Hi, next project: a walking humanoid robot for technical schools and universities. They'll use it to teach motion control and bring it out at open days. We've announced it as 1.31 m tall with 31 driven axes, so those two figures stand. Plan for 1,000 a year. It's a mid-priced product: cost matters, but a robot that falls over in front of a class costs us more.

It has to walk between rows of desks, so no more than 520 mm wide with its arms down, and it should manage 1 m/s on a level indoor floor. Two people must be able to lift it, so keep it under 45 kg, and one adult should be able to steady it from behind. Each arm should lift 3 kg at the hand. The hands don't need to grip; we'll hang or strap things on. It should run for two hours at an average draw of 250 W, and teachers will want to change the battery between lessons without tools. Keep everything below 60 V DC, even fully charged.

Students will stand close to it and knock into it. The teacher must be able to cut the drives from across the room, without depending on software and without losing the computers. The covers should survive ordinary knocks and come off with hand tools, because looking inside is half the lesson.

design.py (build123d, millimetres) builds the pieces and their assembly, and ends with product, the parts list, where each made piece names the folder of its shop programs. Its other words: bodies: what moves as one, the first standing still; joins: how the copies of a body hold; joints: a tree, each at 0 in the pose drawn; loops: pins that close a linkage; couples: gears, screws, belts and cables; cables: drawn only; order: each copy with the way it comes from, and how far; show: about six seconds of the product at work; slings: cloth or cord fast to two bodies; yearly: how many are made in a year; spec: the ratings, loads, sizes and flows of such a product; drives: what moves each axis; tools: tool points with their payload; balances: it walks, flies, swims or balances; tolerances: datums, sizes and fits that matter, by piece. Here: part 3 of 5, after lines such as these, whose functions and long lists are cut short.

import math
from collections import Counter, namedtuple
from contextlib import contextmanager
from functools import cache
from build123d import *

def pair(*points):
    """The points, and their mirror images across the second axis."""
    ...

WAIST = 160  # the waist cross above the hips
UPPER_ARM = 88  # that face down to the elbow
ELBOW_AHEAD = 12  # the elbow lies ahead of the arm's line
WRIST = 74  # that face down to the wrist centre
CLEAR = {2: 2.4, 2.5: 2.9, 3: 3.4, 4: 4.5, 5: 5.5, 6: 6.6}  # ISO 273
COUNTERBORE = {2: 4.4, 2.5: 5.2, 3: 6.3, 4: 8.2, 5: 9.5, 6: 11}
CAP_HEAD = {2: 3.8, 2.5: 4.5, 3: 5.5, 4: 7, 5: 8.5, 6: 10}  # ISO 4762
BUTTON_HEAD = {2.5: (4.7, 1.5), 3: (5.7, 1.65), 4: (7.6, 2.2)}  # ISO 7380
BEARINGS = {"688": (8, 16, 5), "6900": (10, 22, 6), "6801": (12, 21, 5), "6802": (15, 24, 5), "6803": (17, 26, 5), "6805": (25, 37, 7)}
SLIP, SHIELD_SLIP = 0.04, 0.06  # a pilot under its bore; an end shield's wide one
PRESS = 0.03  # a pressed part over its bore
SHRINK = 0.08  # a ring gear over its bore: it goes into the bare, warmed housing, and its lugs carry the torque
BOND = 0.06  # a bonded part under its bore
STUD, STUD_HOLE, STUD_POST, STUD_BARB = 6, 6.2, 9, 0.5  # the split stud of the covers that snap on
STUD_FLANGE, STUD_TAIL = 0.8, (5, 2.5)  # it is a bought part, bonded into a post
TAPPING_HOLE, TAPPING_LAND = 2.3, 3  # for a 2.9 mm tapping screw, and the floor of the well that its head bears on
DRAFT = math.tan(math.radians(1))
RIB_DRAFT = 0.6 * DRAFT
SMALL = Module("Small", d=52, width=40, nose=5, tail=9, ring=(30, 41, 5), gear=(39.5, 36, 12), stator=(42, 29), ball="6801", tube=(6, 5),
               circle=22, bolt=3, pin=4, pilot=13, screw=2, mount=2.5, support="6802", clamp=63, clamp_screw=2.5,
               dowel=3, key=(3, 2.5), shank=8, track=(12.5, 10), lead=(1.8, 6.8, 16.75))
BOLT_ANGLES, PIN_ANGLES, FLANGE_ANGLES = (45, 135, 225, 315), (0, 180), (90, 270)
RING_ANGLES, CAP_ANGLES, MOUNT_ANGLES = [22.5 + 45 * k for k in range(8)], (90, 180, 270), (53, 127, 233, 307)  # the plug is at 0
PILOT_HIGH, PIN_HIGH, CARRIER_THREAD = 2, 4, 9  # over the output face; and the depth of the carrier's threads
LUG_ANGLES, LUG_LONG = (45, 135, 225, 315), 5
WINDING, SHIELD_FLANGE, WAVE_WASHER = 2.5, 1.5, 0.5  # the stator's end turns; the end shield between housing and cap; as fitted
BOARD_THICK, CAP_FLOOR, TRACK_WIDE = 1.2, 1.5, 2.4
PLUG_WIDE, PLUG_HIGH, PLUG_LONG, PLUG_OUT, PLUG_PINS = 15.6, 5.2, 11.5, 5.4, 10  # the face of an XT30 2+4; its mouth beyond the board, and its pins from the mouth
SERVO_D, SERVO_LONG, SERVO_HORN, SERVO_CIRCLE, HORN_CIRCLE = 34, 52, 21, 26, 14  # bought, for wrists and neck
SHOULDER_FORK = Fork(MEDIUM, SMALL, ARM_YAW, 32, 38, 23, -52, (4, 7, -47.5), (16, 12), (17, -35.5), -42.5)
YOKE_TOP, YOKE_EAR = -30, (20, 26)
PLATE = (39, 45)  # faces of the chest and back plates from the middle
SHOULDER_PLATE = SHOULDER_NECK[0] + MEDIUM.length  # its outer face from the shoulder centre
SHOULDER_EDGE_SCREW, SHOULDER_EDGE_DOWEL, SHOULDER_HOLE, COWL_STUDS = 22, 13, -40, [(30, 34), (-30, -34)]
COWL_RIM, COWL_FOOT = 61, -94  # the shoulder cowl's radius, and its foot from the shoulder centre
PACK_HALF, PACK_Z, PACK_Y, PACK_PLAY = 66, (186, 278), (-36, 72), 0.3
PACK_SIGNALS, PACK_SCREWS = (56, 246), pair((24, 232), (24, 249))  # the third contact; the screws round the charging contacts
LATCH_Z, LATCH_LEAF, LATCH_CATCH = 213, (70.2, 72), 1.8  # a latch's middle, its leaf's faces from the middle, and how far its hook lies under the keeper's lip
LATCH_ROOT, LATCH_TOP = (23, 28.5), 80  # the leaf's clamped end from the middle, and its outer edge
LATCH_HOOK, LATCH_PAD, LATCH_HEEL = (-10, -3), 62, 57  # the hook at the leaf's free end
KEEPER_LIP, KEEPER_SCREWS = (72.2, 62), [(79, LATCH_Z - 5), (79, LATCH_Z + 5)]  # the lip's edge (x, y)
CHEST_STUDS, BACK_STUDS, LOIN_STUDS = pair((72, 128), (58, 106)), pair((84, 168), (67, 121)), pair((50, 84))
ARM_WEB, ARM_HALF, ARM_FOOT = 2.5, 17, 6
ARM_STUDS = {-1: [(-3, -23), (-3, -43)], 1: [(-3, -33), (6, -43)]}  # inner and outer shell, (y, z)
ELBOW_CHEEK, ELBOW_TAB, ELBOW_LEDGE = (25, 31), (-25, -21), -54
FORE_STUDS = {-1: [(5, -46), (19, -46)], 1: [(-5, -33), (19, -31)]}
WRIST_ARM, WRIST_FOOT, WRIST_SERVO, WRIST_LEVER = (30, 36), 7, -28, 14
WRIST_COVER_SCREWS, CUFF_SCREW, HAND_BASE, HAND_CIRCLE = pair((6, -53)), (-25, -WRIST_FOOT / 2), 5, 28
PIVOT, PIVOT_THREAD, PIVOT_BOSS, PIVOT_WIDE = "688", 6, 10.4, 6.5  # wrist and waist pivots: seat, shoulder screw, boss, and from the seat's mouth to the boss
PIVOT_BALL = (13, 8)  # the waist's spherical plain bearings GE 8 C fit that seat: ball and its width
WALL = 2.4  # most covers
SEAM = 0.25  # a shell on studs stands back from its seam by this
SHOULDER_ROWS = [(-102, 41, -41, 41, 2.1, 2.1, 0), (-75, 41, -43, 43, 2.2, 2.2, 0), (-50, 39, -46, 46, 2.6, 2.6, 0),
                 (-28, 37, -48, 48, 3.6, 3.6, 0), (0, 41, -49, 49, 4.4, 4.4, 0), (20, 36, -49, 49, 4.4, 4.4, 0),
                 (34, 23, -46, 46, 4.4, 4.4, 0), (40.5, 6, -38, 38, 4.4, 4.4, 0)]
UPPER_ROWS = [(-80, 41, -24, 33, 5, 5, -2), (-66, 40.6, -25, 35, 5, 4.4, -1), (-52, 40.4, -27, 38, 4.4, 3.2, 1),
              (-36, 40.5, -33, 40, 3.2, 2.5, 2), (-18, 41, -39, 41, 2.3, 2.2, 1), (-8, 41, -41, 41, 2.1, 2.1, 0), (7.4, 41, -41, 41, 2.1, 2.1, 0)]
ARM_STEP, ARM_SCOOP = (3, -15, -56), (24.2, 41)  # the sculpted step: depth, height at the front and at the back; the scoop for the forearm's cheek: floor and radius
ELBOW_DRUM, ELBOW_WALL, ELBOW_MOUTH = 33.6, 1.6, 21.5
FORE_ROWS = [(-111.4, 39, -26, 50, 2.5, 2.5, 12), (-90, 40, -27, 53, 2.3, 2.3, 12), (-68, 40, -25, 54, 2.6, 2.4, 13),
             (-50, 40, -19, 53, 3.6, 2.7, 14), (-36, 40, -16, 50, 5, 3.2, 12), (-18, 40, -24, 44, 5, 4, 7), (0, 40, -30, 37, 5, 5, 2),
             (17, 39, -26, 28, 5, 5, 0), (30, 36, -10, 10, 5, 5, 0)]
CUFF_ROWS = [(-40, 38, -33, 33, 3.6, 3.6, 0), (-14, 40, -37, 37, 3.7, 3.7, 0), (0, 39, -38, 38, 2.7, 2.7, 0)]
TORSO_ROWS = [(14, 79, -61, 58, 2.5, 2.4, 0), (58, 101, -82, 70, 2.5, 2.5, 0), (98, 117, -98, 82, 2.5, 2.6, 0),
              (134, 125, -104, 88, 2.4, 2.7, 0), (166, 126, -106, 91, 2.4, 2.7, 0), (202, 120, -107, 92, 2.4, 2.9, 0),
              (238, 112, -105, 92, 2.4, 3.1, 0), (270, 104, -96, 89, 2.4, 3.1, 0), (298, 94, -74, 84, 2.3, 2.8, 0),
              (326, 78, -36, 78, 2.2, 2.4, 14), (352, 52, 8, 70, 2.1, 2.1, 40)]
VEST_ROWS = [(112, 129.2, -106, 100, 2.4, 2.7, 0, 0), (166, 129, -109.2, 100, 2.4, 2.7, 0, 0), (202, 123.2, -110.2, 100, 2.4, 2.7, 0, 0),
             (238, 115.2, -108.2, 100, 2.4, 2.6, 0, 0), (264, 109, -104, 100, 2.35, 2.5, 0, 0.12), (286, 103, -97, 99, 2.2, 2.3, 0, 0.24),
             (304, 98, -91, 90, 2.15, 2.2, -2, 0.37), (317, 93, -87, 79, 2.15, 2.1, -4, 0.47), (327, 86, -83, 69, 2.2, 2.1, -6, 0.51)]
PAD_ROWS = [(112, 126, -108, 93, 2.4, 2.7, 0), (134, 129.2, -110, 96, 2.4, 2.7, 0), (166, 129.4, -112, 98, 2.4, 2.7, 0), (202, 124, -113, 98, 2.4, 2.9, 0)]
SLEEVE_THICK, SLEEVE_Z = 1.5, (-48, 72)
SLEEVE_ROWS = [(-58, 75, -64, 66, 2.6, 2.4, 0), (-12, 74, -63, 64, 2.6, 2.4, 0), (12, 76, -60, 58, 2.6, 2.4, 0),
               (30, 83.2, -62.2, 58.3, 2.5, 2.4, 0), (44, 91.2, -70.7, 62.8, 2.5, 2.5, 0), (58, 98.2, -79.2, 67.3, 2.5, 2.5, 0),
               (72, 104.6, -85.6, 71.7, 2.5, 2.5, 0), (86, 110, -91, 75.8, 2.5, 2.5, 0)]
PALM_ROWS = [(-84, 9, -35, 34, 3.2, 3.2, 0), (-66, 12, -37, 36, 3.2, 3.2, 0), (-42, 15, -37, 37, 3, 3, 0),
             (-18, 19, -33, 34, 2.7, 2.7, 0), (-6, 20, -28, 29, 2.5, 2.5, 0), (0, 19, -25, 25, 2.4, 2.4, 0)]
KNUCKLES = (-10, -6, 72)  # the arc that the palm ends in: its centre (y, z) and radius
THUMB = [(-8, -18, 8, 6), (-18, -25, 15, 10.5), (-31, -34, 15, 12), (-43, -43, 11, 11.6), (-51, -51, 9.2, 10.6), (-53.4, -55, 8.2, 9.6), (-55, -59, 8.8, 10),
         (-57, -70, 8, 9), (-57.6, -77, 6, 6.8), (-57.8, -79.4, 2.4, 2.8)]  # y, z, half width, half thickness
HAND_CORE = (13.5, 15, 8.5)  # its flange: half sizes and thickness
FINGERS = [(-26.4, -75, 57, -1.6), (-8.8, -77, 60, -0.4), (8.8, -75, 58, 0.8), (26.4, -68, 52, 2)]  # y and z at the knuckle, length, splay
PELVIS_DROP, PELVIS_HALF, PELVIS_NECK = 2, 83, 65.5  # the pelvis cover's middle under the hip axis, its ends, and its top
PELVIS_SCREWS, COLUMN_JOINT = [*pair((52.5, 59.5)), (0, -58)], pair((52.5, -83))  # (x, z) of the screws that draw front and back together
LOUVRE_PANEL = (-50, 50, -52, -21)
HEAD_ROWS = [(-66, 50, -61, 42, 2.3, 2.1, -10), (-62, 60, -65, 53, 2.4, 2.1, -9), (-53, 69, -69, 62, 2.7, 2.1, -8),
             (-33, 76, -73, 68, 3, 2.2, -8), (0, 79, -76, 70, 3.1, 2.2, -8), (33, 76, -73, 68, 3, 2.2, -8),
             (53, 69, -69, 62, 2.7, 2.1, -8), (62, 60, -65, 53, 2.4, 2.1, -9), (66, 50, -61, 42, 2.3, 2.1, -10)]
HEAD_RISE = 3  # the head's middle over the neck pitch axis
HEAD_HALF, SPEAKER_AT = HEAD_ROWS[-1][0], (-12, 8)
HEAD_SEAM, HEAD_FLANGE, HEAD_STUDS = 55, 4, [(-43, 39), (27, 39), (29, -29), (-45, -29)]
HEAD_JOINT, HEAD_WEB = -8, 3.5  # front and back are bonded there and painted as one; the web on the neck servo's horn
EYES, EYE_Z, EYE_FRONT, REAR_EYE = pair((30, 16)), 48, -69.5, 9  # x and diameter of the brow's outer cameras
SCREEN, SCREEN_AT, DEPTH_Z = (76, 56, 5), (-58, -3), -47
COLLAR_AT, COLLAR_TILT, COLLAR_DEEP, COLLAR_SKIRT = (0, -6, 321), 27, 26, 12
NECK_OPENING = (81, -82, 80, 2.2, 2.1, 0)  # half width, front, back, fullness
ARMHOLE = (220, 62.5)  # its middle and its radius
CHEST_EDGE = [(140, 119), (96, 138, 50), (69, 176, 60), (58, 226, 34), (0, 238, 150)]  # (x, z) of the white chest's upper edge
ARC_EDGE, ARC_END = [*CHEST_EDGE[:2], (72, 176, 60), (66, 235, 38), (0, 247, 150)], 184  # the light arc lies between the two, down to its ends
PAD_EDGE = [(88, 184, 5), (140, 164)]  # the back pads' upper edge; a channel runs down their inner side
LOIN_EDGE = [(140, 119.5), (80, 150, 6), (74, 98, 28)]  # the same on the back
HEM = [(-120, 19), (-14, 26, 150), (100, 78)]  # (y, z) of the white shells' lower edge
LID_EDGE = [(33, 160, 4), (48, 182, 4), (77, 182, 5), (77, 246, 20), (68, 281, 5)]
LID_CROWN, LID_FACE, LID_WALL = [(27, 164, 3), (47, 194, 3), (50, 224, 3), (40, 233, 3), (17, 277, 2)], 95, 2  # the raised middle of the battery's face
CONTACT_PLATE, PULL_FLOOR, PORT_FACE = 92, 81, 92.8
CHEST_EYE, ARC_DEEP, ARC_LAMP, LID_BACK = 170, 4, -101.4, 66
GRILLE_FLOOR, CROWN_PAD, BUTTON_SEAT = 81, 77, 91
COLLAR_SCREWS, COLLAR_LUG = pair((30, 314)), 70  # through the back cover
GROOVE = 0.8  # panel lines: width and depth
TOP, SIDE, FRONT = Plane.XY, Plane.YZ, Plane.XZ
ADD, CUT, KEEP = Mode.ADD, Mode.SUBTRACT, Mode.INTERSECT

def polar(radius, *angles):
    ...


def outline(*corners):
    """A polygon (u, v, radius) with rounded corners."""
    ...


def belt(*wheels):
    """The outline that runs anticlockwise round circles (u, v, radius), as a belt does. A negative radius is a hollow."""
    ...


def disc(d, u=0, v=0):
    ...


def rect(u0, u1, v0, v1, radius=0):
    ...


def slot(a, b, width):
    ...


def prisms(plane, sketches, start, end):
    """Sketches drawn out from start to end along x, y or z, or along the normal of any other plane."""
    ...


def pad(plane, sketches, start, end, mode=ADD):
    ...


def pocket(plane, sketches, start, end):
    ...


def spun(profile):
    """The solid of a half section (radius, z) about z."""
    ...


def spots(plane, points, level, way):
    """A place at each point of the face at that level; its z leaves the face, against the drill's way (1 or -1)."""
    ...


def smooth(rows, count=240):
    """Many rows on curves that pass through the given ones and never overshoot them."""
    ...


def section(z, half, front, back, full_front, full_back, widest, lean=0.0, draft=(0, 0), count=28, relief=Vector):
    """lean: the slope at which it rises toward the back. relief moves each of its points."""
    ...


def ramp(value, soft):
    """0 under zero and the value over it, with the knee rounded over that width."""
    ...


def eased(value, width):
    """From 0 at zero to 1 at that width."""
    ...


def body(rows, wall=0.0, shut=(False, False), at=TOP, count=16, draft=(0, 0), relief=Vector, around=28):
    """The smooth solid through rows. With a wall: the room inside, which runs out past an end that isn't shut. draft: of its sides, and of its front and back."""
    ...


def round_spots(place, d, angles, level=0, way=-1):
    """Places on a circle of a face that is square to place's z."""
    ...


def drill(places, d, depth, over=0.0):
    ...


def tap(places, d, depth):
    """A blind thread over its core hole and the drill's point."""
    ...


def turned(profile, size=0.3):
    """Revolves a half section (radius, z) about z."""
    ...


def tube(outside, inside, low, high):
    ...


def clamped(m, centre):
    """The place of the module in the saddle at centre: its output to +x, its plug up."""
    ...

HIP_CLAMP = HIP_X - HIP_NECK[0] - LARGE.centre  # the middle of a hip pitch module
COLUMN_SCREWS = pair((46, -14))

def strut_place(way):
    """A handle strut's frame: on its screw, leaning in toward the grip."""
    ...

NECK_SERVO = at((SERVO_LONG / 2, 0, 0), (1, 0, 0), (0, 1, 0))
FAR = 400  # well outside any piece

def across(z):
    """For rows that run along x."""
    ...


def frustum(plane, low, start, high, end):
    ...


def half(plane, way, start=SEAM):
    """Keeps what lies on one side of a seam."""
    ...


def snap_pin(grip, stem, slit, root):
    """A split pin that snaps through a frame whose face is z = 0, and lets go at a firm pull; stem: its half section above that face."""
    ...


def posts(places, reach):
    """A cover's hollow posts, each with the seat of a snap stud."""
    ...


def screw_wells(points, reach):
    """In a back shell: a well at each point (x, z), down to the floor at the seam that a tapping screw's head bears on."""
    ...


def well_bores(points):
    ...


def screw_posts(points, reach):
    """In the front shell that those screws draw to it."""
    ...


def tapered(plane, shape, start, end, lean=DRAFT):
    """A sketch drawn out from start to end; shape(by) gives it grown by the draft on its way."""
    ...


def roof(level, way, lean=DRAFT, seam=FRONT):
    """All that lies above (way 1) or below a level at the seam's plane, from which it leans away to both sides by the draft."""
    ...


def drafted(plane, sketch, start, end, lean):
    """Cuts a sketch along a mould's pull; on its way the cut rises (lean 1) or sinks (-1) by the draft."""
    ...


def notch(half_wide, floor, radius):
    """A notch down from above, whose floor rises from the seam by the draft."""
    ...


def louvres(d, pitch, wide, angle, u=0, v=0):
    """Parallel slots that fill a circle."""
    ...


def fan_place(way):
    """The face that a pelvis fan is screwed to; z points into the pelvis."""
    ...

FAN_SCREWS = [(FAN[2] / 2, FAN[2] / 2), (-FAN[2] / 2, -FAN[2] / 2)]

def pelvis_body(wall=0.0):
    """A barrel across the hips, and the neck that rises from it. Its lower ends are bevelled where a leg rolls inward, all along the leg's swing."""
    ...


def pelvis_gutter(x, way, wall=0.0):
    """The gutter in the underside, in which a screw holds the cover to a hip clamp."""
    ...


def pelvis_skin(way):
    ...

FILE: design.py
def pelvis_half(way):
    """What front and back share: the wall, the gutters and the openings for the hips."""
    add(pelvis_skin(way) - pelvis_body(WALL))
    for x in (-HIP_CLAMP, HIP_CLAMP):
        add((pelvis_gutter(x, way, 2) & pelvis_body(WALL / 2)) - pelvis_gutter(x, way))
    half(FRONT, way, 0)
    pocket(SIDE, disc(97), -90, 90)
    pocket(TOP, [disc(CLEAR[3], x) for x in (-HIP_CLAMP, HIP_CLAMP)], -90, -50)


def make_pelvis_front():
    with BuildPart() as part:
        pelvis_half(-1)
        screw_posts(PELVIS_SCREWS, pelvis_body(WALL / 2))
        pocket(FRONT, [disc(3.4, 7 * k - 3.5 * (row % 2), 11 + 6.5 * row) for row in range(5) for k in range(-5 + row % 2, 6)], -70, -40)
        add([tapered(FRONT, lambda by: slot((x, -20), (x, -34), 5.5 + 2 * by), -66, -40) for x in (-54, -18, 18, 54)], mode=CUT)
    return part.part


FAN_SEATS = [fan_place(way) * Pos(way * u, v) for way in (-1, 1) for u, v in FAN_SCREWS]


def panel_louvre(k, by):
    """One of the slanted slots that fill the rear panel."""
    left, right, low, high = LOUVRE_PANEL
    x, wide = 8 * k, 2.2 + by
    strip = outline((x - wide + 30, low - 14), (x + wide + 30, low - 14), (x + wide - 30, high + 14), (x - wide - 30, high + 14))
    return (strip & rect(left - by, right + by, low - by, high + by)).faces()[0]

def pelvis_back_moulding():
    within, seats = pelvis_body(WALL / 2), [tuple(place.position) for place in FAN_SEATS]
    with BuildPart() as part:
        pelvis_half(1)
        screw_wells(PELVIS_SCREWS, within)
        lands = [tapered(FRONT, lambda by: slot((x, z), (x, z - 3), 8 - 2 * by), 79, 39) for x, _, z in seats]
        add([slit for k in range(-7, 8) for slit in tapered(FRONT, lambda by: panel_louvre(k, by), 78, 40).cut(*lands).solids() if slit.volume > 100], mode=CUT)
        add([tapered(FRONT, lambda by: slot((x, -24), (x, -36), 6 + 2 * by), 74, 36) for x in (-68, 68)], mode=CUT)
        for x, y, z in seats:
            post = tapered(FRONT, lambda by: slot((x, z), (x, z - 3), 5.4 + 2 * by), y - 8, 80, RIB_DRAFT)
            add((post & within) - fan_place(0) * prisms(TOP, disc(FAR), 0, 30)[0])
    return part.part


def make_pelvis_back():
    with BuildPart() as part:
        add(pelvis_back_moulding())
        drill(FAN_SEATS, TAPPING_HOLE, 6.6)
    return part.part


COLUMN_LOW, COLUMN_TOP = PELVIS_NECK + 0.5 - WAIST, YOKE_TOP + 3


def column_skin(way):
    """A ring with ribbed sides, and the flange that holds the sleeve's hem."""
    hem, ribbed = SLEEVE_Z[0], prisms(FRONT, [rect(side * 51, side * 70, -90, 0) for side in (-1, 1)], -FAR, FAR)
    flange = prisms(SIDE, rect(-80, 80, hem, hem + 3.8), -90, 90)[0] - roof(hem, -1, RIB_DRAFT) - roof(hem + 3.8, 1, RIB_DRAFT)
    with BuildPart() as part:
        add(body([(z, 60, -60, 60, 2, 2, 0) for z in (COLUMN_LOW - 1, COLUMN_TOP + 1)], count=4))
        add(body(SLEEVE_ROWS, SLEEVE_THICK + 0.1) & flange)
        for z in (-69, -65.5, -62, -58.5):
            groove = spun([(58.8, z + 0.3), (61, z - 0.2), (61, z + 1.8), (58.8, z + 1.3)])
            add([groove & side for side in ribbed], mode=CUT)
        add([roof(COLUMN_TOP + 1, 1), roof(COLUMN_LOW, -1)] + well_bores(COLUMN_JOINT) * (way > 0), mode=CUT)
    return part.part


def column_half(way):
    within = prisms(TOP, disc(120 - WALL), COLUMN_LOW, COLUMN_TOP + 0.4)[0]
    with BuildPart() as part:
        add(column_skin(way))
        pocket(TOP, disc(114), -FAR, 0)
        half(FRONT, way, 0)
        for side in (-1, 1):
            add(tapered(FRONT, lambda by: rect(side * (30 - by), side * (49 + by), -69 - by, -57 + by, 2 + by), way * 56, way * 20), mode=CUT)
        if way > 0:
            screw_wells(COLUMN_JOINT, within)
        else:
            screw_posts(COLUMN_JOINT, within)
            for x, y in COLUMN_SCREWS:  # forked lugs on the yoke
                side = math.copysign(1, x)
                lug = lambda by: rect(x - side * (5 + by), side * 62, YOKE_TOP + 0.2 - by, COLUMN_TOP - 0.08 + by)
                add(tapered(FRONT, lug, y + 5, -50, RIB_DRAFT) & within)
                pocket(TOP, slot((x, y), (x, 0), CLEAR[3]), YOKE_TOP - 1, COLUMN_TOP + 1)
    return part.part


def make_waist_front():
    return column_half(-1)


def make_waist_back():
    return column_half(1)


def sleeve(way):
    with BuildPart() as part:
        add(body(SLEEVE_ROWS))
        add(body(SLEEVE_ROWS, SLEEVE_THICK), mode=CUT)
        pad(TOP, rect(-FAR, FAR, 0, way * FAR), *SLEEVE_Z, KEEP)
    return part.part


def make_sleeve_front():
    return sleeve(-1)


def make_sleeve_back():
    return sleeve(1)


# ---------------------------------------------------------------- Torso
COLLAR = Plane(Pos(*COLLAR_AT) * Rot(COLLAR_TILT, 0, 0))


@cache
def torso_body(wall=0.0):
    return body(TORSO_ROWS, wall)


@cache
def torso_wall():
    return torso_body() - torso_body(WALL)


def above_collar(deep=COLLAR_DEEP):
    return prisms(COLLAR, disc(2 * FAR), -deep, 100)[0]


def arc_region():
    return front_region(ARC_EDGE, 0, -1) & prisms(FRONT, rect(-FAR, FAR, ARC_END, FAR), -FAR, -50)[0]


def neck_opening(grown=0.0, deep=COLLAR_SKIRT):
    """It narrows down the collar's skirt by the draft."""
    half_wide, front, back, *fullness = NECK_OPENING
    ring = lambda level: COLLAR * section(level, half_wide + grown + 3 * DRAFT * level, front - grown - 3 * DRAFT * level, back + grown + 3 * DRAFT * level, *fullness)
    return Solid.make_loft([ring(-deep), ring(0.5 if not grown else -1)], ruled=True)


def armholes(grown=0.0):
    z, radius = ARMHOLE
    return [tapered(SIDE, lambda by: disc(2 * (radius + grown + by), 0, z), way * 80, way * 160) for way in (-1, 1)]


def front_region(edge, grown, way):
    """What lies under an edge (x, z) on the chest or back, drawn in toward the outside by the draft."""
    def shape(by):
        corners = [(x and x - way * by, z + 1.5 * by, *radius) for x, z, *radius in edge]
        return outline(*pair((corners[0][0], 0), *corners))

    return frustum(FRONT, shape(grown + 85 * DRAFT), 0, shape(grown - 35 * DRAFT), way * 120)


def hem():
    pocket(SIDE, outline(*HEM, (100, 0), (-120, 0)), -FAR, FAR)


CHEST_POSTS = spots(FRONT, CHEST_STUDS, -PLATE[1], 1)
BACK_POSTS, LOIN_POSTS = [spots(FRONT, points, PLATE[1], -1) for points in (BACK_STUDS, LOIN_STUDS)]


def vest_side():
    """The vest takes the front, and all round the neck the collar."""
    return prisms(FRONT, disc(2 * FAR, 0, 200), -FAR, -SEAM)[0] + above_collar()


@cache
def vest_skin():
    return body(VEST_ROWS, count=20) - above_collar(0) - neck_opening()


def collar_lugs():
    """They hang from the skirt, behind the back cover."""
    z = COLLAR_SCREWS[0][1]
    side = outline((COLLAR_LUG - 7, z - 3), (COLLAR_LUG, z - 3), (COLLAR_LUG, z + 24), (COLLAR_LUG - 4.6, z + 33), (COLLAR_LUG - 5.4, z + 33), (COLLAR_LUG - 5.4, z + 6), (COLLAR_LUG - 7, z + 3))
    return [prisms(SIDE, side, x - 2.9, x + 2.9)[0] - above_collar(COLLAR_SKIRT) for x, _ in COLLAR_SCREWS]


def vest_room():
    return body(VEST_ROWS, WALL, count=20) - above_collar(WALL) - neck_opening(2)


def vest_moulding():
    with BuildPart() as part:
        add(vest_skin())
        add(vest_room(), mode=CUT)
        add(vest_side(), mode=KEEP)
        add([front_region(ARC_EDGE, -0.8, -1), *armholes()], mode=CUT)
        add(collar_lugs())
    return part.part


COLLAR_HOLES = spots(FRONT, COLLAR_SCREWS, COLLAR_LUG, -1)


def make_vest():
    with BuildPart() as part:
        add(vest_moulding())
        drill(COLLAR_HOLES, TAPPING_HOLE, 8)
    return part.part


def pad_region(way):
    """A foam pad carries the vest on round the back, under the arm."""
    (inner, top, corner), outer = PAD_EDGE
    shape = lambda by: outline((way * (inner - by), 100), (way * (inner - by), top + by, corner), (way * outer[0], outer[1] + by), (way * outer[0], 100))
    return tapered(FRONT, shape, 100, 0)


def back_pad(way):
    with BuildPart() as part:
        add(body(PAD_ROWS, count=8) - torso_body(-0.08))
        add(pad_region(way) - front_region(LOIN_EDGE, 0.4, 1) - armholes()[way > 0], mode=KEEP)
        half(FRONT, 1)
    return part.part


def make_left_back_pad():
    return back_pad(1)


def make_right_back_pad():
    return back_pad(-1)


def make_light_arc():
    with BuildPart() as part:
        add((torso_body() - torso_body(ARC_DEEP)) & arc_region())
        add(front_region(CHEST_EDGE, 0.05, -1), mode=CUT)
        pocket(FRONT, arc_lamp_outline(0.2), ARC_LAMP, -90)
    return part.part


def chest_slot(wide):
    return slot((0, CHEST_EYE - 24), (0, CHEST_EYE + 24), wide)


def chest_recess(wall=0.0):
    """The sensor's seat, and the funnel before it."""
    floor, mouth, funnel = (chest_slot(24.2 + 2 * wall), wall - 94), (chest_slot(24.6 + 2 * wall), wall / 2 - 102), (chest_slot(42 + 2 * wall), wall / 2 - 109)
    return frustum(FRONT, *floor, *mouth) + frustum(FRONT, *mouth, *funnel)


def make_chest_shell():
    within = torso_body(WALL / 2)
    with BuildPart() as part:
        add(torso_wall() & front_region(CHEST_EDGE, 0, -1))
        half(FRONT, -1)
        hem()
        add(chest_recess(WALL) & within)
        add(chest_recess(), mode=CUT)
        pocket(FRONT, disc(8, 0, CHEST_EYE + 20), -94, -90)
        posts(CHEST_POSTS, within)
    return part.part


def loin_skin():
    with BuildPart() as part:
        add(torso_body() & front_region(LOIN_EDGE, 0, 1))
        add(prisms(FRONT, rect(-GROOVE / 2, GROOVE / 2, 40, 110), 40, 100)[0] - torso_body(0.6), mode=CUT)
        hem()
    return part.part


def make_loin_shell():
    with BuildPart() as part:
        add(loin_skin() - torso_body(WALL))
        half(FRONT, 1)
        posts(LOIN_POSTS, torso_body(WALL / 2))
    return part.part


def panel_outline(grown):
    return outline(*pair((38 + grown, 126 - 2.4 * grown, 7 + grown), (31 + grown, 148 + grown / 2, 7)))


def port_outline(grown=0.0):
    return rect(-16 - grown, 16 + grown, 112 - grown, 119 + grown, 1.2)


def flap_outline(grown=0.0):
    return outline(*pair((20 + grown, 110.4 - grown, 1), (17 + grown, 120.6 + grown, 2)))


def make_port_flap():
    """It hinges on its bonded lower edge."""
    with BuildPart() as part:
        pad(TOP, flap_outline(), 0, 1.5)
    return part.part


def side_channels(wall=0.0):
    """A deep channel down the inner side of each back pad."""
    return [tapered(FRONT, lambda by: slot((way * 83.5, 156), (way * 84, 184), 6 + 2 * (wall + by)), 68 - wall, 95) for way in (-1, 1)]


def grille_recess(wall=0.0):
    floor, mouth = [outline(*pair((38 + by, 126 - by, 7 + by), (31 + by, 148 + by, 7 + by))) for by in (wall - 0.4, wall)]
    return frustum(FRONT, floor, GRILLE_FLOOR - wall, mouth, 95)


def back_body(wall=0.0):
    """With the raised panel round the grille and the ports."""
    return torso_body(wall) + frustum(FRONT, panel_outline(14.5 - wall), 76, panel_outline(7 - wall * 0.6), 94 - wall)


def back_recesses():
    """What the cavity forms in the back: grille, screw wells, vent fields, channels and the flap's bed."""
    well = spun([(0, 0), (3.3, 0), (3.55, 14), (0, 14)])
    wells = [place * Rot(0, 0, 90) * well for place in spots(FRONT, COLLAR_SCREWS, COLLAR_LUG + 2.5, -1)]
    return [grille_recess(), *wells, *vent_recesses(), *side_channels(), *prisms(FRONT, flap_outline(0.4), PORT_FACE, 100)]


def vent_recesses():
    """The shallow fields in which the side vents lie."""
    field = [(50, 171.5, 3), (71, 171.5, 5), (68.5, 147, 12), (61, 132, 3), (50, 132, 3)]
    return [p - torso_body(0.6) for p in prisms(FRONT, [outline(*[(way * x, z, r) for x, z, r in field]) for way in (-1, 1)], 60, 100)]


def back_skin():
    with BuildPart() as part:
        add(back_body())
        for taken in back_recesses():
            add(taken, mode=CUT)
    return part.part


def make_back_cover():
    within = torso_body(WALL / 2)
    with BuildPart() as part:
        add(back_body() - back_body(WALL))
        add(grille_recess(2) & back_body(WALL / 2))
        add([frustum(FRONT, disc(10, *p), COLLAR_LUG, disc(10.5, *p), 84) & within for p in COLLAR_SCREWS])
        add([wall & within for wall in side_channels(1.8)])
        posts(BACK_POSTS, within)
        half(FRONT, 1)
        for taken in (above_collar(COLLAR_SKIRT + 1), front_region(LOIN_EDGE, 0.4, 1), *back_recesses(), *armholes()):
            add(taken, mode=CUT)
        add([tapered(FRONT, lambda by: rect(x - 3.3 - by, x + 3.3 + by, z + 15 - by, z + 50), 80, 40) for x, z in COLLAR_SCREWS], mode=CUT)  # for the collar's lugs
        mesh = [(5.4 * k, 130.5 + 4.4 * row) for row in range(4) for k in [n - (row % 2) / 2 for n in range(-5 + row % 2, 6)]]
        pocket(FRONT, [port_outline(), *[disc(3.6, *p) for p in mesh], *[disc(CLEAR[3], *p) for p in COLLAR_SCREWS]], COLLAR_LUG, 100)
        pocket(FRONT, outline(*pair(*[(x + 0.5, z + (0.5 if z > 200 else -0.5), r) for x, z, r in LID_EDGE])), 50, FAR)
        add([strut_place(way) * tapered(FRONT, lambda by: rect(-6.6 - by, 6.6 + by, -8.6 - by, 8.6 + by, 3), 90, 40) for way in (-1, 1)], mode=CUT)
        vents = [(55 + 5 * k - 2.5 * (row % 2) + (row < 2) * 2, 168 - 4.6 * row) for row in range(8) for k in range(3 - row // 5)]
        pocket(FRONT, [*[disc(3, *p) for p in pair(*vents)], *[disc(8, *p) for p in pair((90, 274))]], 46, FAR)
    return part.part


def make_pack_latch():
    """A thumb pad on a leaf. Pressed inward, it draws the hook from under the keeper's lip; the hook's ramp lets it snap in.
    The heel under the pad slides on the pack, and keeps the leaf from twisting."""
    (inner, outer), (lip, y) = LATCH_LEAF, KEEPER_LIP
    hook = [(inner, LID_BACK + 1), (inner, y - 10), (outer - 0.8, y - 10), (lip + LATCH_CATCH, y - 3), (lip + LATCH_CATCH, y - 0.4), (outer, y - 0.4), (outer, LID_BACK + 1)]
    thumb = [(inner, LATCH_TOP), (outer, LATCH_TOP), (outer, 84), (73.2, 84.1), (73.2, 87.3, 1), (inner, 87.6), (LATCH_PAD, 87.3, 1), (LATCH_PAD, 84.4), (inner, 84)]
    heel = lambda thick, low, high: rect(PACK_Y[1] + low, high, -thick / 2, thick / 2)
    with BuildPart() as part:
        pad(SIDE, rect(LID_BACK + 0.5, LATCH_TOP, LATCH_HOOK[0], LATCH_ROOT[1]), inner, outer)
        pad(TOP, [outline(*hook)], *LATCH_HOOK)
        pad(TOP, outline(*thumb), -7, 7)
        add(frustum(SIDE, heel(1.8, 0.08, 84), inner, heel(1.5, 0.22, PACK_Y[1] + 3), LATCH_HEEL))
        add(prisms(TOP, outline(*thumb), -10, 10)[0] & prisms(FRONT, rect(LATCH_PAD, 74, -10, 10, 2), 84, 90)[0])
    return part.part


def button_outline(grown=0.0):
    return outline(*pair((11 + grown, 184.5 - grown, 1.5), (15 + grown, 192.5 + grown, 1.5)))


def lid_outline(by):
    return outline(*pair(*[(x + by, z + (by if z > 200 else -by), r + by) for x, z, r in LID_EDGE]))


def lid_body(wall=0.0):
    """The back's curve, and the faceted crown that stands out of it."""
    crown = lambda by: outline(*pair(*[(x + by, z + by * (1 if z > 230 else -1 if z < 170 else 0), r) for x, z, r in LID_CROWN]))
    raised = frustum(FRONT, crown(17 - wall / 3), 84 - wall, crown(-wall / 3), LID_FACE - wall)
    return (torso_body(wall) + raised) & tapered(FRONT, lambda by: lid_outline(-wall - by), LID_BACK - wall, 100)


def lid_recesses(wall=0.0):
    """Of the pull bar, the contact plate and the button."""
    sunk = lambda shape, floor: tapered(FRONT, lambda by: shape(by + wall), floor - wall, 100, 3 * DRAFT)
    return [sunk(lambda by: outline(*pair((35 + by, 198 - by, 4 + by), (40 + by, 222 + by, 3 + by))), PULL_FLOOR),
            sunk(lambda by: rect(-30 - by, 30 + by, 226.5 - by, 254.5 + by, 3 + by), CONTACT_PLATE - 2), sunk(lambda by: button_outline(0.2 + by), BUTTON_SEAT)]


def pull_bar(low):
    return prisms(SIDE, outline((low, 202.5), (91, 203, 2.5), (91, 217, 2.5), (low, 217.5)), -41, 41)[0]


def lid_skin():
    with BuildPart() as part:
        add(lid_body())
        add(lid_recesses(), mode=CUT)
        add(pull_bar(PULL_FLOOR - LID_WALL))
        pad(FRONT, [rect(-28, 28, 228.5, 252.5, 2.5)], CONTACT_PLATE - 2, CONTACT_PLATE)
        pocket(FRONT, [rect(-11, 11, 258, 275, 1), *[rect(way * 29, way * 35, 238, 243, 1) for way in (-1, 1)]], LID_FACE - 0.8, 100)
        add([tapered(FRONT, lambda by: disc(COUNTERBORE[2.5] + 0.1 + 2 * by, *p), 86, 100) for p in PACK_SCREWS], mode=CUT)
    return part.part


def make_battery_lid():
    (inner, outer), (near, far), within = LATCH_LEAF, LATCH_ROOT, lid_body(LID_WALL / 2)
    with BuildPart() as part:
        webs = prisms(FRONT, [rect(-16, 16, 192, 198), rect(-31, 31, 222, 227)], BUTTON_SEAT - LID_WALL + 0.5, 100)
        room = lid_body(LID_WALL).cut(*lid_recesses(LID_WALL), *webs, *[tapered(FRONT, lambda by: disc(6.6 + 2 * by, *p), PACK_Y[1], 100, 3 * DRAFT) for p in PACK_SCREWS])
        add(lid_skin() - room)
        add(tapered(FRONT, lambda by: rect(-36 - by, 36 + by, 202 - by, 218 + by), 87.5, PULL_FLOOR - 3), mode=CUT)  # behind the pull bar
        pocket(FRONT, [rect(-12, 12, 233, 248, 2), disc(5, 0, 189), *[slot((x, 169), (x, 175), 3) for x in (-12, -4, 4, 12)]], 85, 100)
        add([tapered(FRONT, lambda by: disc(CLEAR[2.5] + 2 * by, *p), 86, PACK_Y[1], RIB_DRAFT) for p in PACK_SCREWS], mode=CUT)
        for way in (-1, 1):
            add(tapered(FRONT, lambda by: rect(way * (58 - by), way * 73.6, LATCH_Z - 10.4 - by, LATCH_Z + 10.4 + by, 2), 92, 74), mode=CUT)
            root = lambda x0, x1, z0, z1: rect(way * x0, way * x1, LATCH_Z + way * z0, LATCH_Z + way * z1)
            holder = tapered(FRONT, lambda by: root(inner - 2 - by, outer + 3.6, near - by, far + 2 + by), LID_BACK + 0.5, 90, RIB_DRAFT)
            leaf = tapered(FRONT, lambda by: root(inner + 0.02 - by, outer - 0.02 + by, near - 2, far + by), 81, LID_BACK, RIB_DRAFT)
            add((holder & within) - leaf)  # the slot that a latch's leaf is bonded in
    return part.part


COWL_POSTS = spots(TOP, COWL_STUDS, -SHOULDER_PLATE, -1)


def cowl_body(wall=0.0):
    """About z, from the shoulder centre: a flare, and a neck that narrows in two rings."""
    neck = [(43.4, -77, 22), (43.2, -65), (42.4, -65), (42.2, -57), (41.4, -57), (41.2, -47, 2)] if not wall else [(43.4 - 1.2 * wall, -77 - wall / 2, 22), (41.2 - wall, -47 - wall)]
    foot = [(0, COWL_FOOT), (COWL_RIM, COWL_FOOT), (COWL_RIM, COWL_FOOT + 1.5)] if not wall else [(0, -120), (COWL_RIM - 1.5 * wall, -120), (COWL_RIM - 1.5 * wall, COWL_FOOT)]
    return spun([*foot, *neck, (0, -47 - wall)])


def cowl_skin():
    """With the rim that lines the armhole."""
    rim = spun([(COWL_RIM - 2.2, COWL_FOOT), (COWL_RIM + 0.2, COWL_FOOT), (COWL_RIM - 0.1, -76), (COWL_RIM - 1.9, -76)])
    return cowl_body() + (rim & prisms(FRONT, disc(310, 0, -233), -70, 70)[0])


def make_shoulder_cowl():
    with BuildPart() as part:
        add(cowl_skin() - cowl_body(WALL))
        pocket(TOP, disc(72), -52, -40)
        posts(COWL_POSTS, cowl_body(WALL / 2))
    return part.part


# ---------------------------------------------------------------- Head
@cache
def head_body(wall=0.0):
    return body(HEAD_ROWS, wall, (wall > 0, wall > 0), across(HEAD_RISE))


def face_outline(inset=0):
    return outline(*pair((43 - inset, -60 + inset, 16), (48 - inset, 64 - inset, 16)))


def visor_outline(inset=0.0):
    return outline(*pair((40 - inset, -37 + inset, 9), (43 - inset, 30 - inset, 6)))


def depth_outline(grown=0.0):
    return slot((-30, DEPTH_Z), (30, DEPTH_Z), 12 + grown)


HEAD_POSTS = {way: spots(SIDE, HEAD_STUDS, way * HEAD_SEAM, -way) for way in (-1, 1)}
HORN_HOLES = round_spots(NECK_SERVO, HORN_CIRCLE, BOLT_ANGLES, HEAD_WEB)


def head_plan(half_wide):
    """Between two side faces that are so far apart at the studs, and lean in from the joint by the draft."""
    x = lambda run: half_wide + (36 - run) * RIB_DRAFT
    return prisms(TOP, outline(*pair((x(90), HEAD_JOINT - 90), (x(0), HEAD_JOINT), (x(90), HEAD_JOINT + 90))), -FAR, FAR)[0]


def head_wells(way, wall=0.0):
    """The wells of the screen and the cameras; with a wall, what surrounds them."""
    (wide, high, _), (y, z), play = SCREEN, SCREEN_AT, 0.1 + wall
    eye = lambda x, z, d, floor: tapered(FRONT, lambda by: disc(d + 2 * (play + by), x, z), floor - way * wall, way * 84, RIB_DRAFT)
    if way > 0:
        return [eye(0, REAR_EYE, 16, 57)]
    screen = lambda by: rect(-wide / 2 - play - by, wide / 2 + play + by, z - high / 2 - play - by, z + high / 2 + play + by, wall)
    return [tapered(FRONT, screen, y + wall, -84), tapered(FRONT, lambda by: depth_outline(2 * (play + by)), y + wall, -84),
            *[eye(x, EYE_Z, d, EYE_FRONT + 14) for x, d in [*EYES, (0, 10)]]]


def head_skin(way):
    return (head_body() & head_plan(HEAD_SEAM - 0.05)).cut(*head_wells(way))


def head_moulding(way):
    within, (y, z), web = head_body(WALL / 2), SCREEN_AT, SERVO_LONG / 2
    with BuildPart() as part:
        add(head_body() & head_plan(HEAD_SEAM - 0.05))
        add(head_body(WALL) & head_plan(HEAD_SEAM - HEAD_FLANGE + 0.05), mode=CUT)
        half(FRONT, way, way * HEAD_JOINT)
        pocket(SIDE, disc(84, HEAD_JOINT, HEAD_RISE), -FAR, FAR)
        pocket(TOP, outline(*pair((35, -47, 18), (36, HEAD_JOINT), (35, 47, 18))), -FAR, -30)
        add([wall & within for wall in head_wells(way, 1.8)])
        add(head_wells(way), mode=CUT)
        if way < 0:
            cable_holes = [rect(-20, 20, z - 16, z + 16, 4), disc(6, 0, DEPTH_Z), *[disc(6, x, EYE_Z) for x, _ in [*EYES, (0, 10)]]]
            pocket(FRONT, cable_holes, y, EYE_FRONT + 17)
            add([tapered(FRONT, lambda by: rect(x - 0.8 - by, x + 0.8 + by, CROWN_PAD, 90), HEAD_JOINT - 1, -60, RIB_DRAFT) & within for x in (-9, 9)])
        else:
            pocket(FRONT, disc(6, 0, REAR_EYE), 54, 58)
            plan = outline((web + 0.6, -20), (web + HEAD_WEB - 28 * RIB_DRAFT, -20), (web + HEAD_WEB + 73 * RIB_DRAFT, 81), (web + 0.6 - 101 * RIB_DRAFT, 81))
            side = outline((-12, -12, 10), (80, -14), (80, 90), (-6, 90), (-6, 30), (-12, 12, 10))
            add(prisms(TOP, plan, -20, 90)[0] & prisms(SIDE, side, 0, 40)[0] & within)
            pad(SIDE, slot((0, 0), (20, 0), HORN_CIRCLE + 5), web, web + 1)
    return part.part


def head_half(way):
    with BuildPart() as part:
        add(head_moulding(way))
        drill(head_stud_holes(way), STUD_HOLE, HEAD_FLANGE + 0.5)
        if way > 0:
            drill(HORN_HOLES, CLEAR[2.5], HEAD_WEB)
    return part.part


def head_stud_holes(way):
    return [p for side in (-1, 1) for p in HEAD_POSTS[side] if way * (p.position.Y - HEAD_JOINT) > 0]


def make_head_front():
    return head_half(-1)


def make_head_back():
    return head_half(1)


def head_side(way):
    with BuildPart() as part:
        add(head_body() - head_body(WALL))
        half(SIDE, way, HEAD_SEAM + 2 * SEAM)
        pocket(SIDE, [disc(4, SPEAKER_AT[0] + u, SPEAKER_AT[1] + v) for u, v in [(0, 0), *polar(10, *range(0, 360, 60))]], way * 60, way * FAR)
        posts(HEAD_POSTS[way], head_body(WALL / 2))
    return part.part


def make_head_left_side():
    return head_side(1)


def make_head_right_side():
    return head_side(-1)


def ear_outline():
    return outline((-59, 52, 46), (-59, -16, 20), (-40, -42, 14), (38, 0, 8), (38, 52, 44))


def make_ear_pad():
    with BuildPart() as part:
        pad(TOP, ear_outline(), 0, 1.5)
    return part.part


def bezel_blank():
    """Its edge and its openings have the draft of the cavity."""
    openings = [lambda by: visor_outline(-by), lambda by: depth_outline(1 + 2 * by),
                *[lambda by, x=x, d=d: disc(d + 0.1 + 2 * by, x, EYE_Z) for x, d in [*EYES, (0, 10)]]]
    return (head_body(-WALL) & tapered(FRONT, face_outline, -40, -90)).cut(*[tapered(FRONT, shape, -56, -90) for shape in openings])


def make_face_bezel():
    with BuildPart() as part:
        add(bezel_blank())
        add(head_body(-0.08), mode=CUT)
    return part.part


def visor_blank():
    return head_body(-WALL - 0.2) & tapered(FRONT, visor_outline, -56, -90)


def make_visor():
    with BuildPart() as part:
        add(visor_blank())
        add(head_body(-0.08), mode=CUT)
    return part.part


# ---------------------------------------------------------------- Arms
SHOULDER_POSTS = spots(FRONT, pair(SHOULDER_FORK.stud), -SHOULDER_FORK.outer, 1)


def shoulder_body(armpit, wall=0.0):
    """With its round cap, and dished under the arm where it passes the cowl."""
    dish = lambda by: outline(*[(armpit * x, *more) for x, *more in ((70, 30 + wall + by), (31.5 - wall - by, -32 + wall / 2, 30), (31.5 - wall - by, -55 - wall / 2 - by, 4 + wall), (70, -72 - wall - by))])
    cap = frustum(FRONT, disc(74 - 2 * wall), -36, disc(70 - 2 * wall), wall / 2 - 47) + frustum(FRONT, disc(70 - 2 * wall), wall / 2 - 47, disc(62 - wall), wall - 50.5)
    plain = body(SHOULDER_ROWS, wall, (False, True), draft=(DRAFT, 0)) + cap
    return plain - tapered(FRONT, dish, 0.1, -60)


def shoulder_skin(armpit):
    with BuildPart() as part:
        add(shoulder_body(armpit))
        pocket(FRONT, disc(53) - disc(50.6), -51, -49.8)
        add(roof(SHOULDER_ROWS[0][0] + 0.1, -1), mode=CUT)
    return part.part


def shoulder_cover(armpit):
    """The front of the shoulder whose inner side lies toward armpit; turned round, it is the other shoulder's back."""
    with BuildPart() as part:
        add(shoulder_skin(armpit) - shoulder_body(armpit, WALL))
        half(FRONT, -1)
        pocket(SIDE, notch(26, -44.2, 6), -70, 70)
        pocket(SIDE, rect(-29, 29, -30, 24, 10), 0, armpit * 70)
        posts(SHOULDER_POSTS, shoulder_body(armpit, WALL / 2))
    return part.part


def make_shoulder_cover_a():
    return shoulder_cover(-1)


def make_shoulder_cover_b():
    return shoulder_cover(1)


def upper_arm_body(side, way, wall=0.0):
    """It steps in along a line that sweeps from the front down to the back. The outer side is scooped out round the elbow."""
    (deep, high, low), (floor, radius) = ARM_STEP, ARM_SCOOP

    def relief(x, y, z):
        sweep = eased(y + 10, 48)
        shrink = 1 - deep * eased(high + (low - high) * sweep - z, 8 + 10 * math.sin(math.pi * sweep)) / math.hypot(x, y)
        x, y = x * shrink, y * shrink
        out = math.hypot(y + ELBOW_AHEAD, z + UPPER_ARM) - radius
        limit = floor - wall + 1.1 * ramp(out - wall / 2, 6)
        return Vector(x - side * ramp(side * x - limit, 5) * (way > 0), y, z)

    return body(UPPER_ROWS, wall, count=40, draft=(0, 2.5 * DRAFT), relief=relief, around=84)


def arm_posts(limb, side, way):
    face = ARM_WEB if limb == "upper arm" else ELBOW_CHEEK[1] if way > 0 else -ELBOW_TAB[0]
    return spots(SIDE, (ARM_STUDS if limb == "upper arm" else FORE_STUDS)[way], side * way * face, -side * way)


def upper_arm_shell(side, way):
    """side: 1 on the left arm; way: 1 for the outer shell, -1 for the inner, which ends in a point over the elbow."""
    x, y, z = side * way, -ELBOW_AHEAD, -UPPER_ARM
    edge = [(y + 21, -52, 30), (y + 33, -73, 4)] if way > 0 else [(y - 8, -50, 3), (y, z + 5, 3), (y + 24, -71, 20)]
    with BuildPart() as part:
        add(upper_arm_body(side, way) - upper_arm_body(side, way, WALL))
        half(SIDE, x, SEAM / 2)
        add(tapered(SIDE, lambda by: Pos(by, 2 * by) * outline((-60, -50), *edge, (60, -73), (60, -120), (-60, -120)), x * 45, -x), mode=CUT)
        drafted(SIDE, rect(-60, 60, UPPER_ROWS[-1][0] - 0.8, 20), 0, x * 44, 1)
        posts(arm_posts("upper arm", side, way), upper_arm_body(side, way, WALL / 2))
    return part.part


@cache
def forearm_body(wall=0.0):
    return body(FORE_ROWS, wall, (False, True), draft=(0, 1.2 * DRAFT)) - roof(FORE_ROWS[-1][0] - wall - 0.1, 1, seam=SIDE)


def forearm_shell(side, way):
    x = side * way
    with BuildPart() as part:
        add(forearm_body() - forearm_body(WALL))
        half(SIDE, x, SEAM / 2)
        gap = lambda by: Pos(0, -by) * outline((-60, -37), (4, -37), (29, -21), (60, -17), (60, 60), (-60, 60))
        add(tapered(SIDE, gap, x * 31.3, -x), mode=CUT)
        if way < 0:
            add(tapered(SIDE, lambda by: Pos(0, -by) * outline((-60, -36.5), (-10, -36.5), (-1, -4, 4), (28, -19), (60, -16), (60, 60), (-60, 60)), x * 45, -x), mode=CUT)
        drafted(SIDE, rect(-60, 60, -130, FORE_ROWS[0][0] + 0.8), 0, x * 44, -1)
        posts(arm_posts("forearm", side, way), forearm_body(WALL / 2))
    return part.part

ELBOW_MODULE = clamped(SMALL, Location())
ELBOW_END = SMALL.centre - SMALL.length  # the face of its cap
ELBOW_COVER_SCREWS = round_spots(ELBOW_MODULE, SMALL.rim_circle, MOUNT_ANGLES[1:3], -SMALL.length - ELBOW_WALL, 1)


def elbow_drum(wall=0.0):
    """About the elbow's axis, with a rim round the cap's spigot."""
    rim, end, mouth = ELBOW_DRUM - wall, ELBOW_END - ELBOW_WALL + wall, ELBOW_MOUTH + wall
    hub = [(0, end)] if wall else [(10.9, end), (10.5, end - 3), (0, end - 3)]
    return Rot(0, 90, 0) * spun([(0, mouth), (rim + RIB_DRAFT * (mouth - end), mouth), (rim, end, 5 - wall), *hub])


def elbow_cover(side):
    """It closes the elbow's drum, but for the upper arm's frame and the cable."""
    way_in = lambda by: outline(*[(side * y, z) for y, z in ((-12 - by, 11.5 - by), (40, 11.5 - by), (40, 50), (-12 - by, 50))])
    with BuildPart() as part:
        add(elbow_drum() - elbow_drum(ELBOW_WALL))
        add(tapered(SIDE, way_in, ELBOW_END + 0.1, 30), mode=CUT)
        add(tapered(SIDE, lambda by: disc(BEARINGS[SMALL.support][0] + 3.3 + 2 * by), ELBOW_END - 5, ELBOW_END), mode=CUT)
        drill(ELBOW_COVER_SCREWS, CLEAR[SMALL.mount], ELBOW_WALL)
    return part.part


def make_left_elbow_cover():
    return elbow_cover(1)


def make_right_elbow_cover():
    return elbow_cover(-1)


def make_left_upper_arm_outer():
    return upper_arm_shell(1, 1)


def make_left_upper_arm_inner():
    return upper_arm_shell(1, -1)


def make_left_forearm_outer():
    return forearm_shell(1, 1)


def make_left_forearm_inner():
    return forearm_shell(1, -1)


def make_right_upper_arm_outer():
    return upper_arm_shell(-1, 1)


def make_right_upper_arm_inner():
    return upper_arm_shell(-1, -1)


def make_right_forearm_outer():
    return forearm_shell(-1, 1)


def make_right_forearm_inner():
    return forearm_shell(-1, -1)


def cuff_gutter(wall=0.0):
    """Its screw lies in a notch of its upper edge."""
    x, z = CUFF_SCREW
    return tapered(FRONT, lambda by: slot((x, z), (x, 9), 6.2 + 2 * (wall + by)), 2 * wall - 22, -45)


def cuff_skin():
    return body(CUFF_ROWS, draft=(DRAFT, 0)) - cuff_gutter()


def make_cuff():
    """Front and back of both wrists."""
    with BuildPart() as part:
        add(body(CUFF_ROWS, draft=(DRAFT, 0)) - body(CUFF_ROWS, WALL, draft=(DRAFT, 0)))
        add(cuff_gutter(2) & body(CUFF_ROWS, WALL / 2))
        add(cuff_gutter(), mode=CUT)
        half(FRONT, -1)
        pocket(SIDE, slot((0, WRIST_SERVO), (0, -WRIST), 43), -FAR, FAR)
        drafted(FRONT, rect(-50, 50, -0.8, 9), 0, -42, 1)
        drafted(FRONT, rect(-50, 50, -50, CUFF_ROWS[0][0] + 0.8), 0, -42, -1)
        pocket(FRONT, disc(CLEAR[3], *CUFF_SCREW), -22, -18)
    return part.part


def wrist_cover_outline(inset):
    return belt((0, WRIST_SERVO, 21 - inset), (0, 5 - WRIST, 17 - inset))


def wrist_cover_skin():
    face = WRIST_ARM[1]
    with BuildPart() as part:
        add(tapered(SIDE, wrist_cover_outline, face, face + 4, 2 * DRAFT))
        add(frustum(SIDE, wrist_cover_outline(8 * DRAFT), face + 4, wrist_cover_outline(2.5), face + 6))
        pocket(SIDE, slot(*WRIST_COVER_SCREWS, 9), face + 6 - GROOVE, face + 6)
        pocket(SIDE, [disc(COUNTERBORE[2.5], *p) for p in WRIST_COVER_SCREWS], face + 3.5, face + 6)
    return part.part


def make_wrist_cover():
    face = WRIST_ARM[1]
    with BuildPart() as part:
        add(wrist_cover_skin())
        room = tapered(SIDE, lambda by: wrist_cover_outline(2.6 + by), face, face + 3.8, 2 * DRAFT)
        add(room.cut(*[tapered(SIDE, lambda by: disc(7.6 + 2 * by, *p), face, face + 4) for p in WRIST_COVER_SCREWS]), mode=CUT)
        pocket(SIDE, [*louvres(32, 4, 1.8, 90, 0, WRIST_SERVO), *[disc(CLEAR[2.5], *p) for p in WRIST_COVER_SCREWS]], face, face + 6)
    return part.part


def cupped(side):
    """Moves a point of the flat hand along x: the fingers curl and the thumb stands across, toward the palm."""
    return lambda x, y, z: Vector(x - side * (ramp(-z - 72, 10) ** 2 / 200 + 0.9 * ramp(-y - 20 - 0.25 * ramp(-z - 38, 20), 20)), y, z)


def digit(side, rows, full, count):
    """A finger through rows (y, z, half width, half thickness)."""
    dense, rings = smooth(rows), []
    for k in [round(n * (len(dense) - 1) / count) for n in range(count + 1)]:
        (y, z, wide, thick), before, after = dense[k], dense[max(k - 14, 0)], dense[min(k + 14, len(dense) - 1)]
        along = Vector(after[0] - before[0], after[1] - before[1]).normalized()
        rings.append(section(0, thick, -wide, wide, full, full, 0, count=20, relief=lambda u, v, _: cupped(side)(u, y - v * along.Y, z + v * along.X)))
    return Solid.make_loft(rings)


def make_hand_core():
    """The hand is moulded over it."""
    x, y, thick = HAND_CORE
    with BuildPart() as part:
        pad(TOP, rect(-x, x, -y, y, 4), -thick, 0)
        pad(TOP, rect(-3, 3, -12, 12, 2), -52, -thick)
        tap(round_spots(Location(), HAND_CIRCLE, BOLT_ANGLES), 3, 6)
    return part.part


def hand_skin(side):
    """Hanging from its flange, the palm toward the body and the thumb to the front."""
    joints = ((-0.2, 0.8), (0.03, 0.9), (0.12, 1), (0.38, 1), (0.44, 0.94), (0.5, 0.99), (0.68, 0.97), (0.73, 0.91), (0.78, 0.95), (0.94, 0.86), (1, 0.45))
    y, z, radius = KNUCKLES
    with BuildPart() as part:
        add(body(PALM_ROWS, relief=cupped(side), around=36))
        add(Pos(0, y, z) * Rot(0, 90, 0) * spun([(0, -40), (radius - 24, -40), (radius + 3, 0, 12), (radius - 24, 40), (0, 40)]), mode=KEEP)
        for y, z, length, splay in FINGERS:
            run = lambda t: (y + t * length * math.sin(math.radians(splay)), z - t * length * math.cos(math.radians(splay)))
            add(digit(side, [(*run(t), 8.1 * f, 8.2 * f) for t, f in joints], 3.4, 30))
        add(digit(side, THUMB, 2.3, 30))
    return part.part


def hand(side):
    x, y, thick = HAND_CORE
    with BuildPart() as part:
        add(hand_skin(side))
        pocket(TOP, rect(-x, x, -y, y, 4), -thick, 0)
        pocket(TOP, rect(-3, 3, -12, 12, 2), -52, -thick)
    return part.part


def make_left_hand():
    return hand(1)


def make_right_hand():
    return hand(-1)


# ================================================================ Bought parts
def ring(outside, inside, low, high, edge=0.2):
    with BuildPart() as part:
        turned(tube(outside, inside, low, high), edge)
    return part.part


def fastener(d, length, head, high, dome=0.0, shoulder=None):
    """A socket screw that bears on z = 0; shoulder: the diameter and length of a ground shank."""
    tip, (shank, plain) = -length - (shoulder[1] if shoulder else 0), shoulder or (d, 0)
    step = [(d / 2, -plain), (shank / 2, -plain)] if shoulder else []
    with BuildPart() as part:
        revolve(FRONT * outline((0, tip), (0.38 * d, tip), (d / 2, tip + 0.12 * d), *step, (shank / 2, 0), (head / 2, 0),
                                (head / 2, high * (0.3 if dome else 0.9)), (head / 2 - (dome or 0.1 * high), high), (0, high)), Axis.Z)
        pocket(TOP, outline(*polar(0.23 * head if dome else 0.26 * head, *range(0, 360, 60))), 0.45 * high, high)
    return part.part


def make_cap_screw(d, length):
    return fastener(d, length, CAP_HEAD[d], d)


def make_button_screw(d, length):
    return fastener(d, length, *BUTTON_HEAD[d], dome=0.45 * d)


def make_tapping_screw(length):
    with BuildPart() as part:
        revolve(FRONT * outline((0, -length), (0.3, -length), (1.45, 2.3 - length), (1.45, 0), (2.75, 0), (2.75, 1.4), (1.8, 2.4), (0, 2.4)), Axis.Z)
    return part.part


def make_shoulder_screw(shank, plain, d, length, head, high):
    return fastener(d, length, head, high, shoulder=(shank - 0.02, plain))


def make_bearing_ring(name, outer):
    """The balls are drawn as a ridge on the inner ring, which runs in the outer ring's groove"""
    bore, outside, wide = BEARINGS[name]
    race, back = (bore + 0.32 * (outside - bore) + 0.1 * outer) / 2, (outside if outer else bore) / 2
    foot, crest, ridge = 0.8 + 0.03 * outer, 0.4 + 0.03 * outer, race + 0.8
    track = [(race, 0), (race, wide / 2 - foot), (ridge, wide / 2 - crest), (ridge, wide / 2 + crest), (race, wide / 2 + foot), (race, wide)]
    with BuildPart() as part:
        turned([(back, 0), (back, wide), *track[::-1]] if outer else [*track, (back, wide), (back, 0)], 0.2)
    return part.part


def make_pivot_outer_ring():
    _, outside, wide = BEARINGS[PIVOT]
    return ring(outside, PIVOT_BALL[0] - 0.9, 0, wide)


def make_pivot_inner_ring():
    (bore, _, wide), (ball, long) = BEARINGS[PIVOT], PIVOT_BALL
    low, high = (wide - long) / 2, (wide + long) / 2
    with BuildPart() as part:  # the ball's face is drawn straight
        turned([(bore / 2, low), (PIVOT_BOSS / 2, low), (ball / 2 - 0.5, 0), (ball / 2 - 0.5, wide), (PIVOT_BOSS / 2, high), (bore / 2, high)])
    return part.part


def make_wrist_spacer():
    return ring(PIVOT_BOSS, BEARINGS[PIVOT][0] + 0.1, 0, PIVOT_WIDE - BEARINGS[PIVOT][2])


def make_bush(d, long):
    """Its flange lies on z = 0."""
    with BuildPart() as part:
        turned([(d / 2 - 1.5, -long), ((d - BOND) / 2, -long), ((d - BOND) / 2, 0), (d / 2 + 1, 0), (d / 2 + 1, 1), (d / 2 - 1.5, 1)], 0.4)
    return part.part


def make_roller_ring(m, outer):
    race = (m.ring[0] + m.ring[1]) / 2
    return ring(*((m.ring[1], race + 0.1) if outer else (race, m.ring[0])), -m.ring_foot, -m.ring_top)


def make_stator(m):
    """The stack between its potted end turns."""
    outside, inside, top, foot = (m.stator[0] - BOND) / 2, m.stator[1] / 2, -m.stator_top, -m.stator_foot
    near, far = inside + 0.3, m.stator[0] / 2 - 1.3
    with BuildPart() as part:
        turned([(near, foot - WINDING), (far, foot - WINDING), (far, foot), (outside, foot), (outside, top), (far, top), (far, top + WINDING),
                (near, top + WINDING), (near, top), (inside, top), (inside, foot), (near, foot)], 0.2)
    return part.part


def make_rotor(m):
    """It overhangs its land at both ends, over the shaft's bearings."""
    outside, inside, top, foot, land = m.stator[1] / 2 - 0.4, m.stator[1] / 2 - 3, -m.stator_top - 0.5, 0.5 - m.stator_foot, -m.web - 7.5
    with BuildPart() as part:
        turned([(inside, foot), (outside, foot), (outside, top), (inside, top), (inside, land), (inside - 1, land), (inside - 1, land - 5.5), (inside, land - 5.5)], 0.2)
    return part.part


def make_ring_gear(m):
    """Its teeth are drawn as their pitch circle, and its lip lies under the roller bearing's outer ring."""
    outside, inside, lip, top = (m.gear[0] + SHRINK) / 2, m.gear[1] / 2, (m.ring[0] + m.ring[1]) / 4 + 0.5, m.gear[2] - m.web
    with BuildPart() as part:
        turned([(inside, -m.web), (outside, -m.web), (outside, -m.ring_foot), (lip, -m.ring_foot), (lip, top), (inside, top)], 0.1)
        lugs = prisms(TOP, [disc(m.lug - SLIP, *p) for p in polar(m.gear[0] / 2, *LUG_ANGLES)], -m.ring_foot - LUG_LONG, -m.ring_foot)
        add([lug - prisms(TOP, disc(m.gear[0] - 0.6), -m.web, 0)[0] for lug in lugs])
    return part.part


def make_sun(m):
    """Its teeth are drawn as their pitch circle; its knurled shank is pressed into the rotor shaft."""
    bore, shank, foot = m.tube[0] / 2 + 0.3, (m.shank + PRESS) / 2, 0.5 - m.web
    with BuildPart() as part:
        turned([(bore, foot - 10), (shank, foot - 10), (shank, foot), (m.sun / 2, foot), (m.sun / 2, foot + 4.5), (bore, foot + 4.5)], 0.1)
    return part.part


def make_carrier(m):
    """With both stages' planets, the second sun, and the two pins that drive the next link. The threads lie in its posts, between the planets."""
    outside, sun, bore, top, lip = m.gear[1] / 2 - 0.1, m.sun / 2 + 0.1, m.tube[0] / 2 + 0.3, -m.ring_foot, m.ring[0] / 2 + 2
    radius = m.pin / 2 - 0.01
    pin = spun([(0, top), (radius, top), (radius, PIN_HIGH - 1), (radius - 0.6, PIN_HIGH), (0, PIN_HIGH)])
    with BuildPart() as part:
        turned([(sun, 0.5 - m.web), (outside, 0.5 - m.web), (outside, top - 1.2), (lip, top - 1.2), (lip, top), (bore, top), (bore, 5.5 - m.web), (sun, 5.5 - m.web)])
        add([place * pin for place in round_spots(Location(), m.circle, PIN_ANGLES)])
        drill(round_spots(Location(), m.circle, FLANGE_ANGLES, top), m.screw, CARRIER_THREAD)
        drill(round_spots(Location(), m.circle, BOLT_ANGLES, top), m.bolt, CARRIER_THREAD)
    return part.part


def make_rotor_magnet(m):
    """A ring of many poles on a hub. Its sensor lies over its inner edge, where the field turns in the board's plane."""
    bore, face, back, track = (BEARINGS[m.ball][0] + BOND) / 2, -m.end - 0.8, 0.1 - m.end, m.track[0]
    with BuildPart() as part:
        turned([(bore, face + 0.5), (track, face + 0.5), (track, face), (track + TRACK_WIDE, face), (track + TRACK_WIDE, back),
                (bore + 1.2, back), (bore + 1.2, 2 - m.end), (bore, 2 - m.end)], 0.1)
    return part.part


def make_output_magnet(m):
    return ring(BEARINGS[m.ball][0] - 0.6, m.tube[0] + BOND, -m.end - 0.8, 0.2 - m.end, 0.1)


def make_wave_washer(m):
    """Drawn flat, as it is fitted."""
    outside = BEARINGS[m.ball][1]
    return ring(outside - 0.1, outside - 3, 1.5 - m.end, 1.5 + WAVE_WASHER - m.end, 0.1)


def make_dowel(d, length):
    with BuildPart() as part:
        turned([(0, 0), (d / 2, 0), (d / 2, length), (0, length)], 0.1 * d)
    return part.part


def make_snap_stud(grip):
    flange, tail = STUD_POST / 2 - 0.4, (STUD_TAIL[0] - BOND) / 2
    return snap_pin(grip, [(flange, 0), (flange, STUD_FLANGE), (tail, STUD_FLANGE), (tail, STUD_FLANGE + STUD_TAIL[1]), (0, STUD_FLANGE + STUD_TAIL[1])], 2.4, 2)


def make_drive_plug():
    """A keyed right-angle socket with its plug; its mouth is x = 0, and it stands on z = 0. The onward lead leaves the tails of its contacts."""
    side = PLUG_WIDE / 2
    with BuildPart() as part:
        pad(SIDE, outline((-side, 0), (side, 0), (side, PLUG_HIGH - 1.5), (side - 1.5, PLUG_HIGH), (-side, PLUG_HIGH)), -PLUG_LONG, 0)
        pocket(SIDE, rect(1 - side, side - 1.5, 0.6, PLUG_HIGH - 0.6), -0.3, 0)
    return part.part
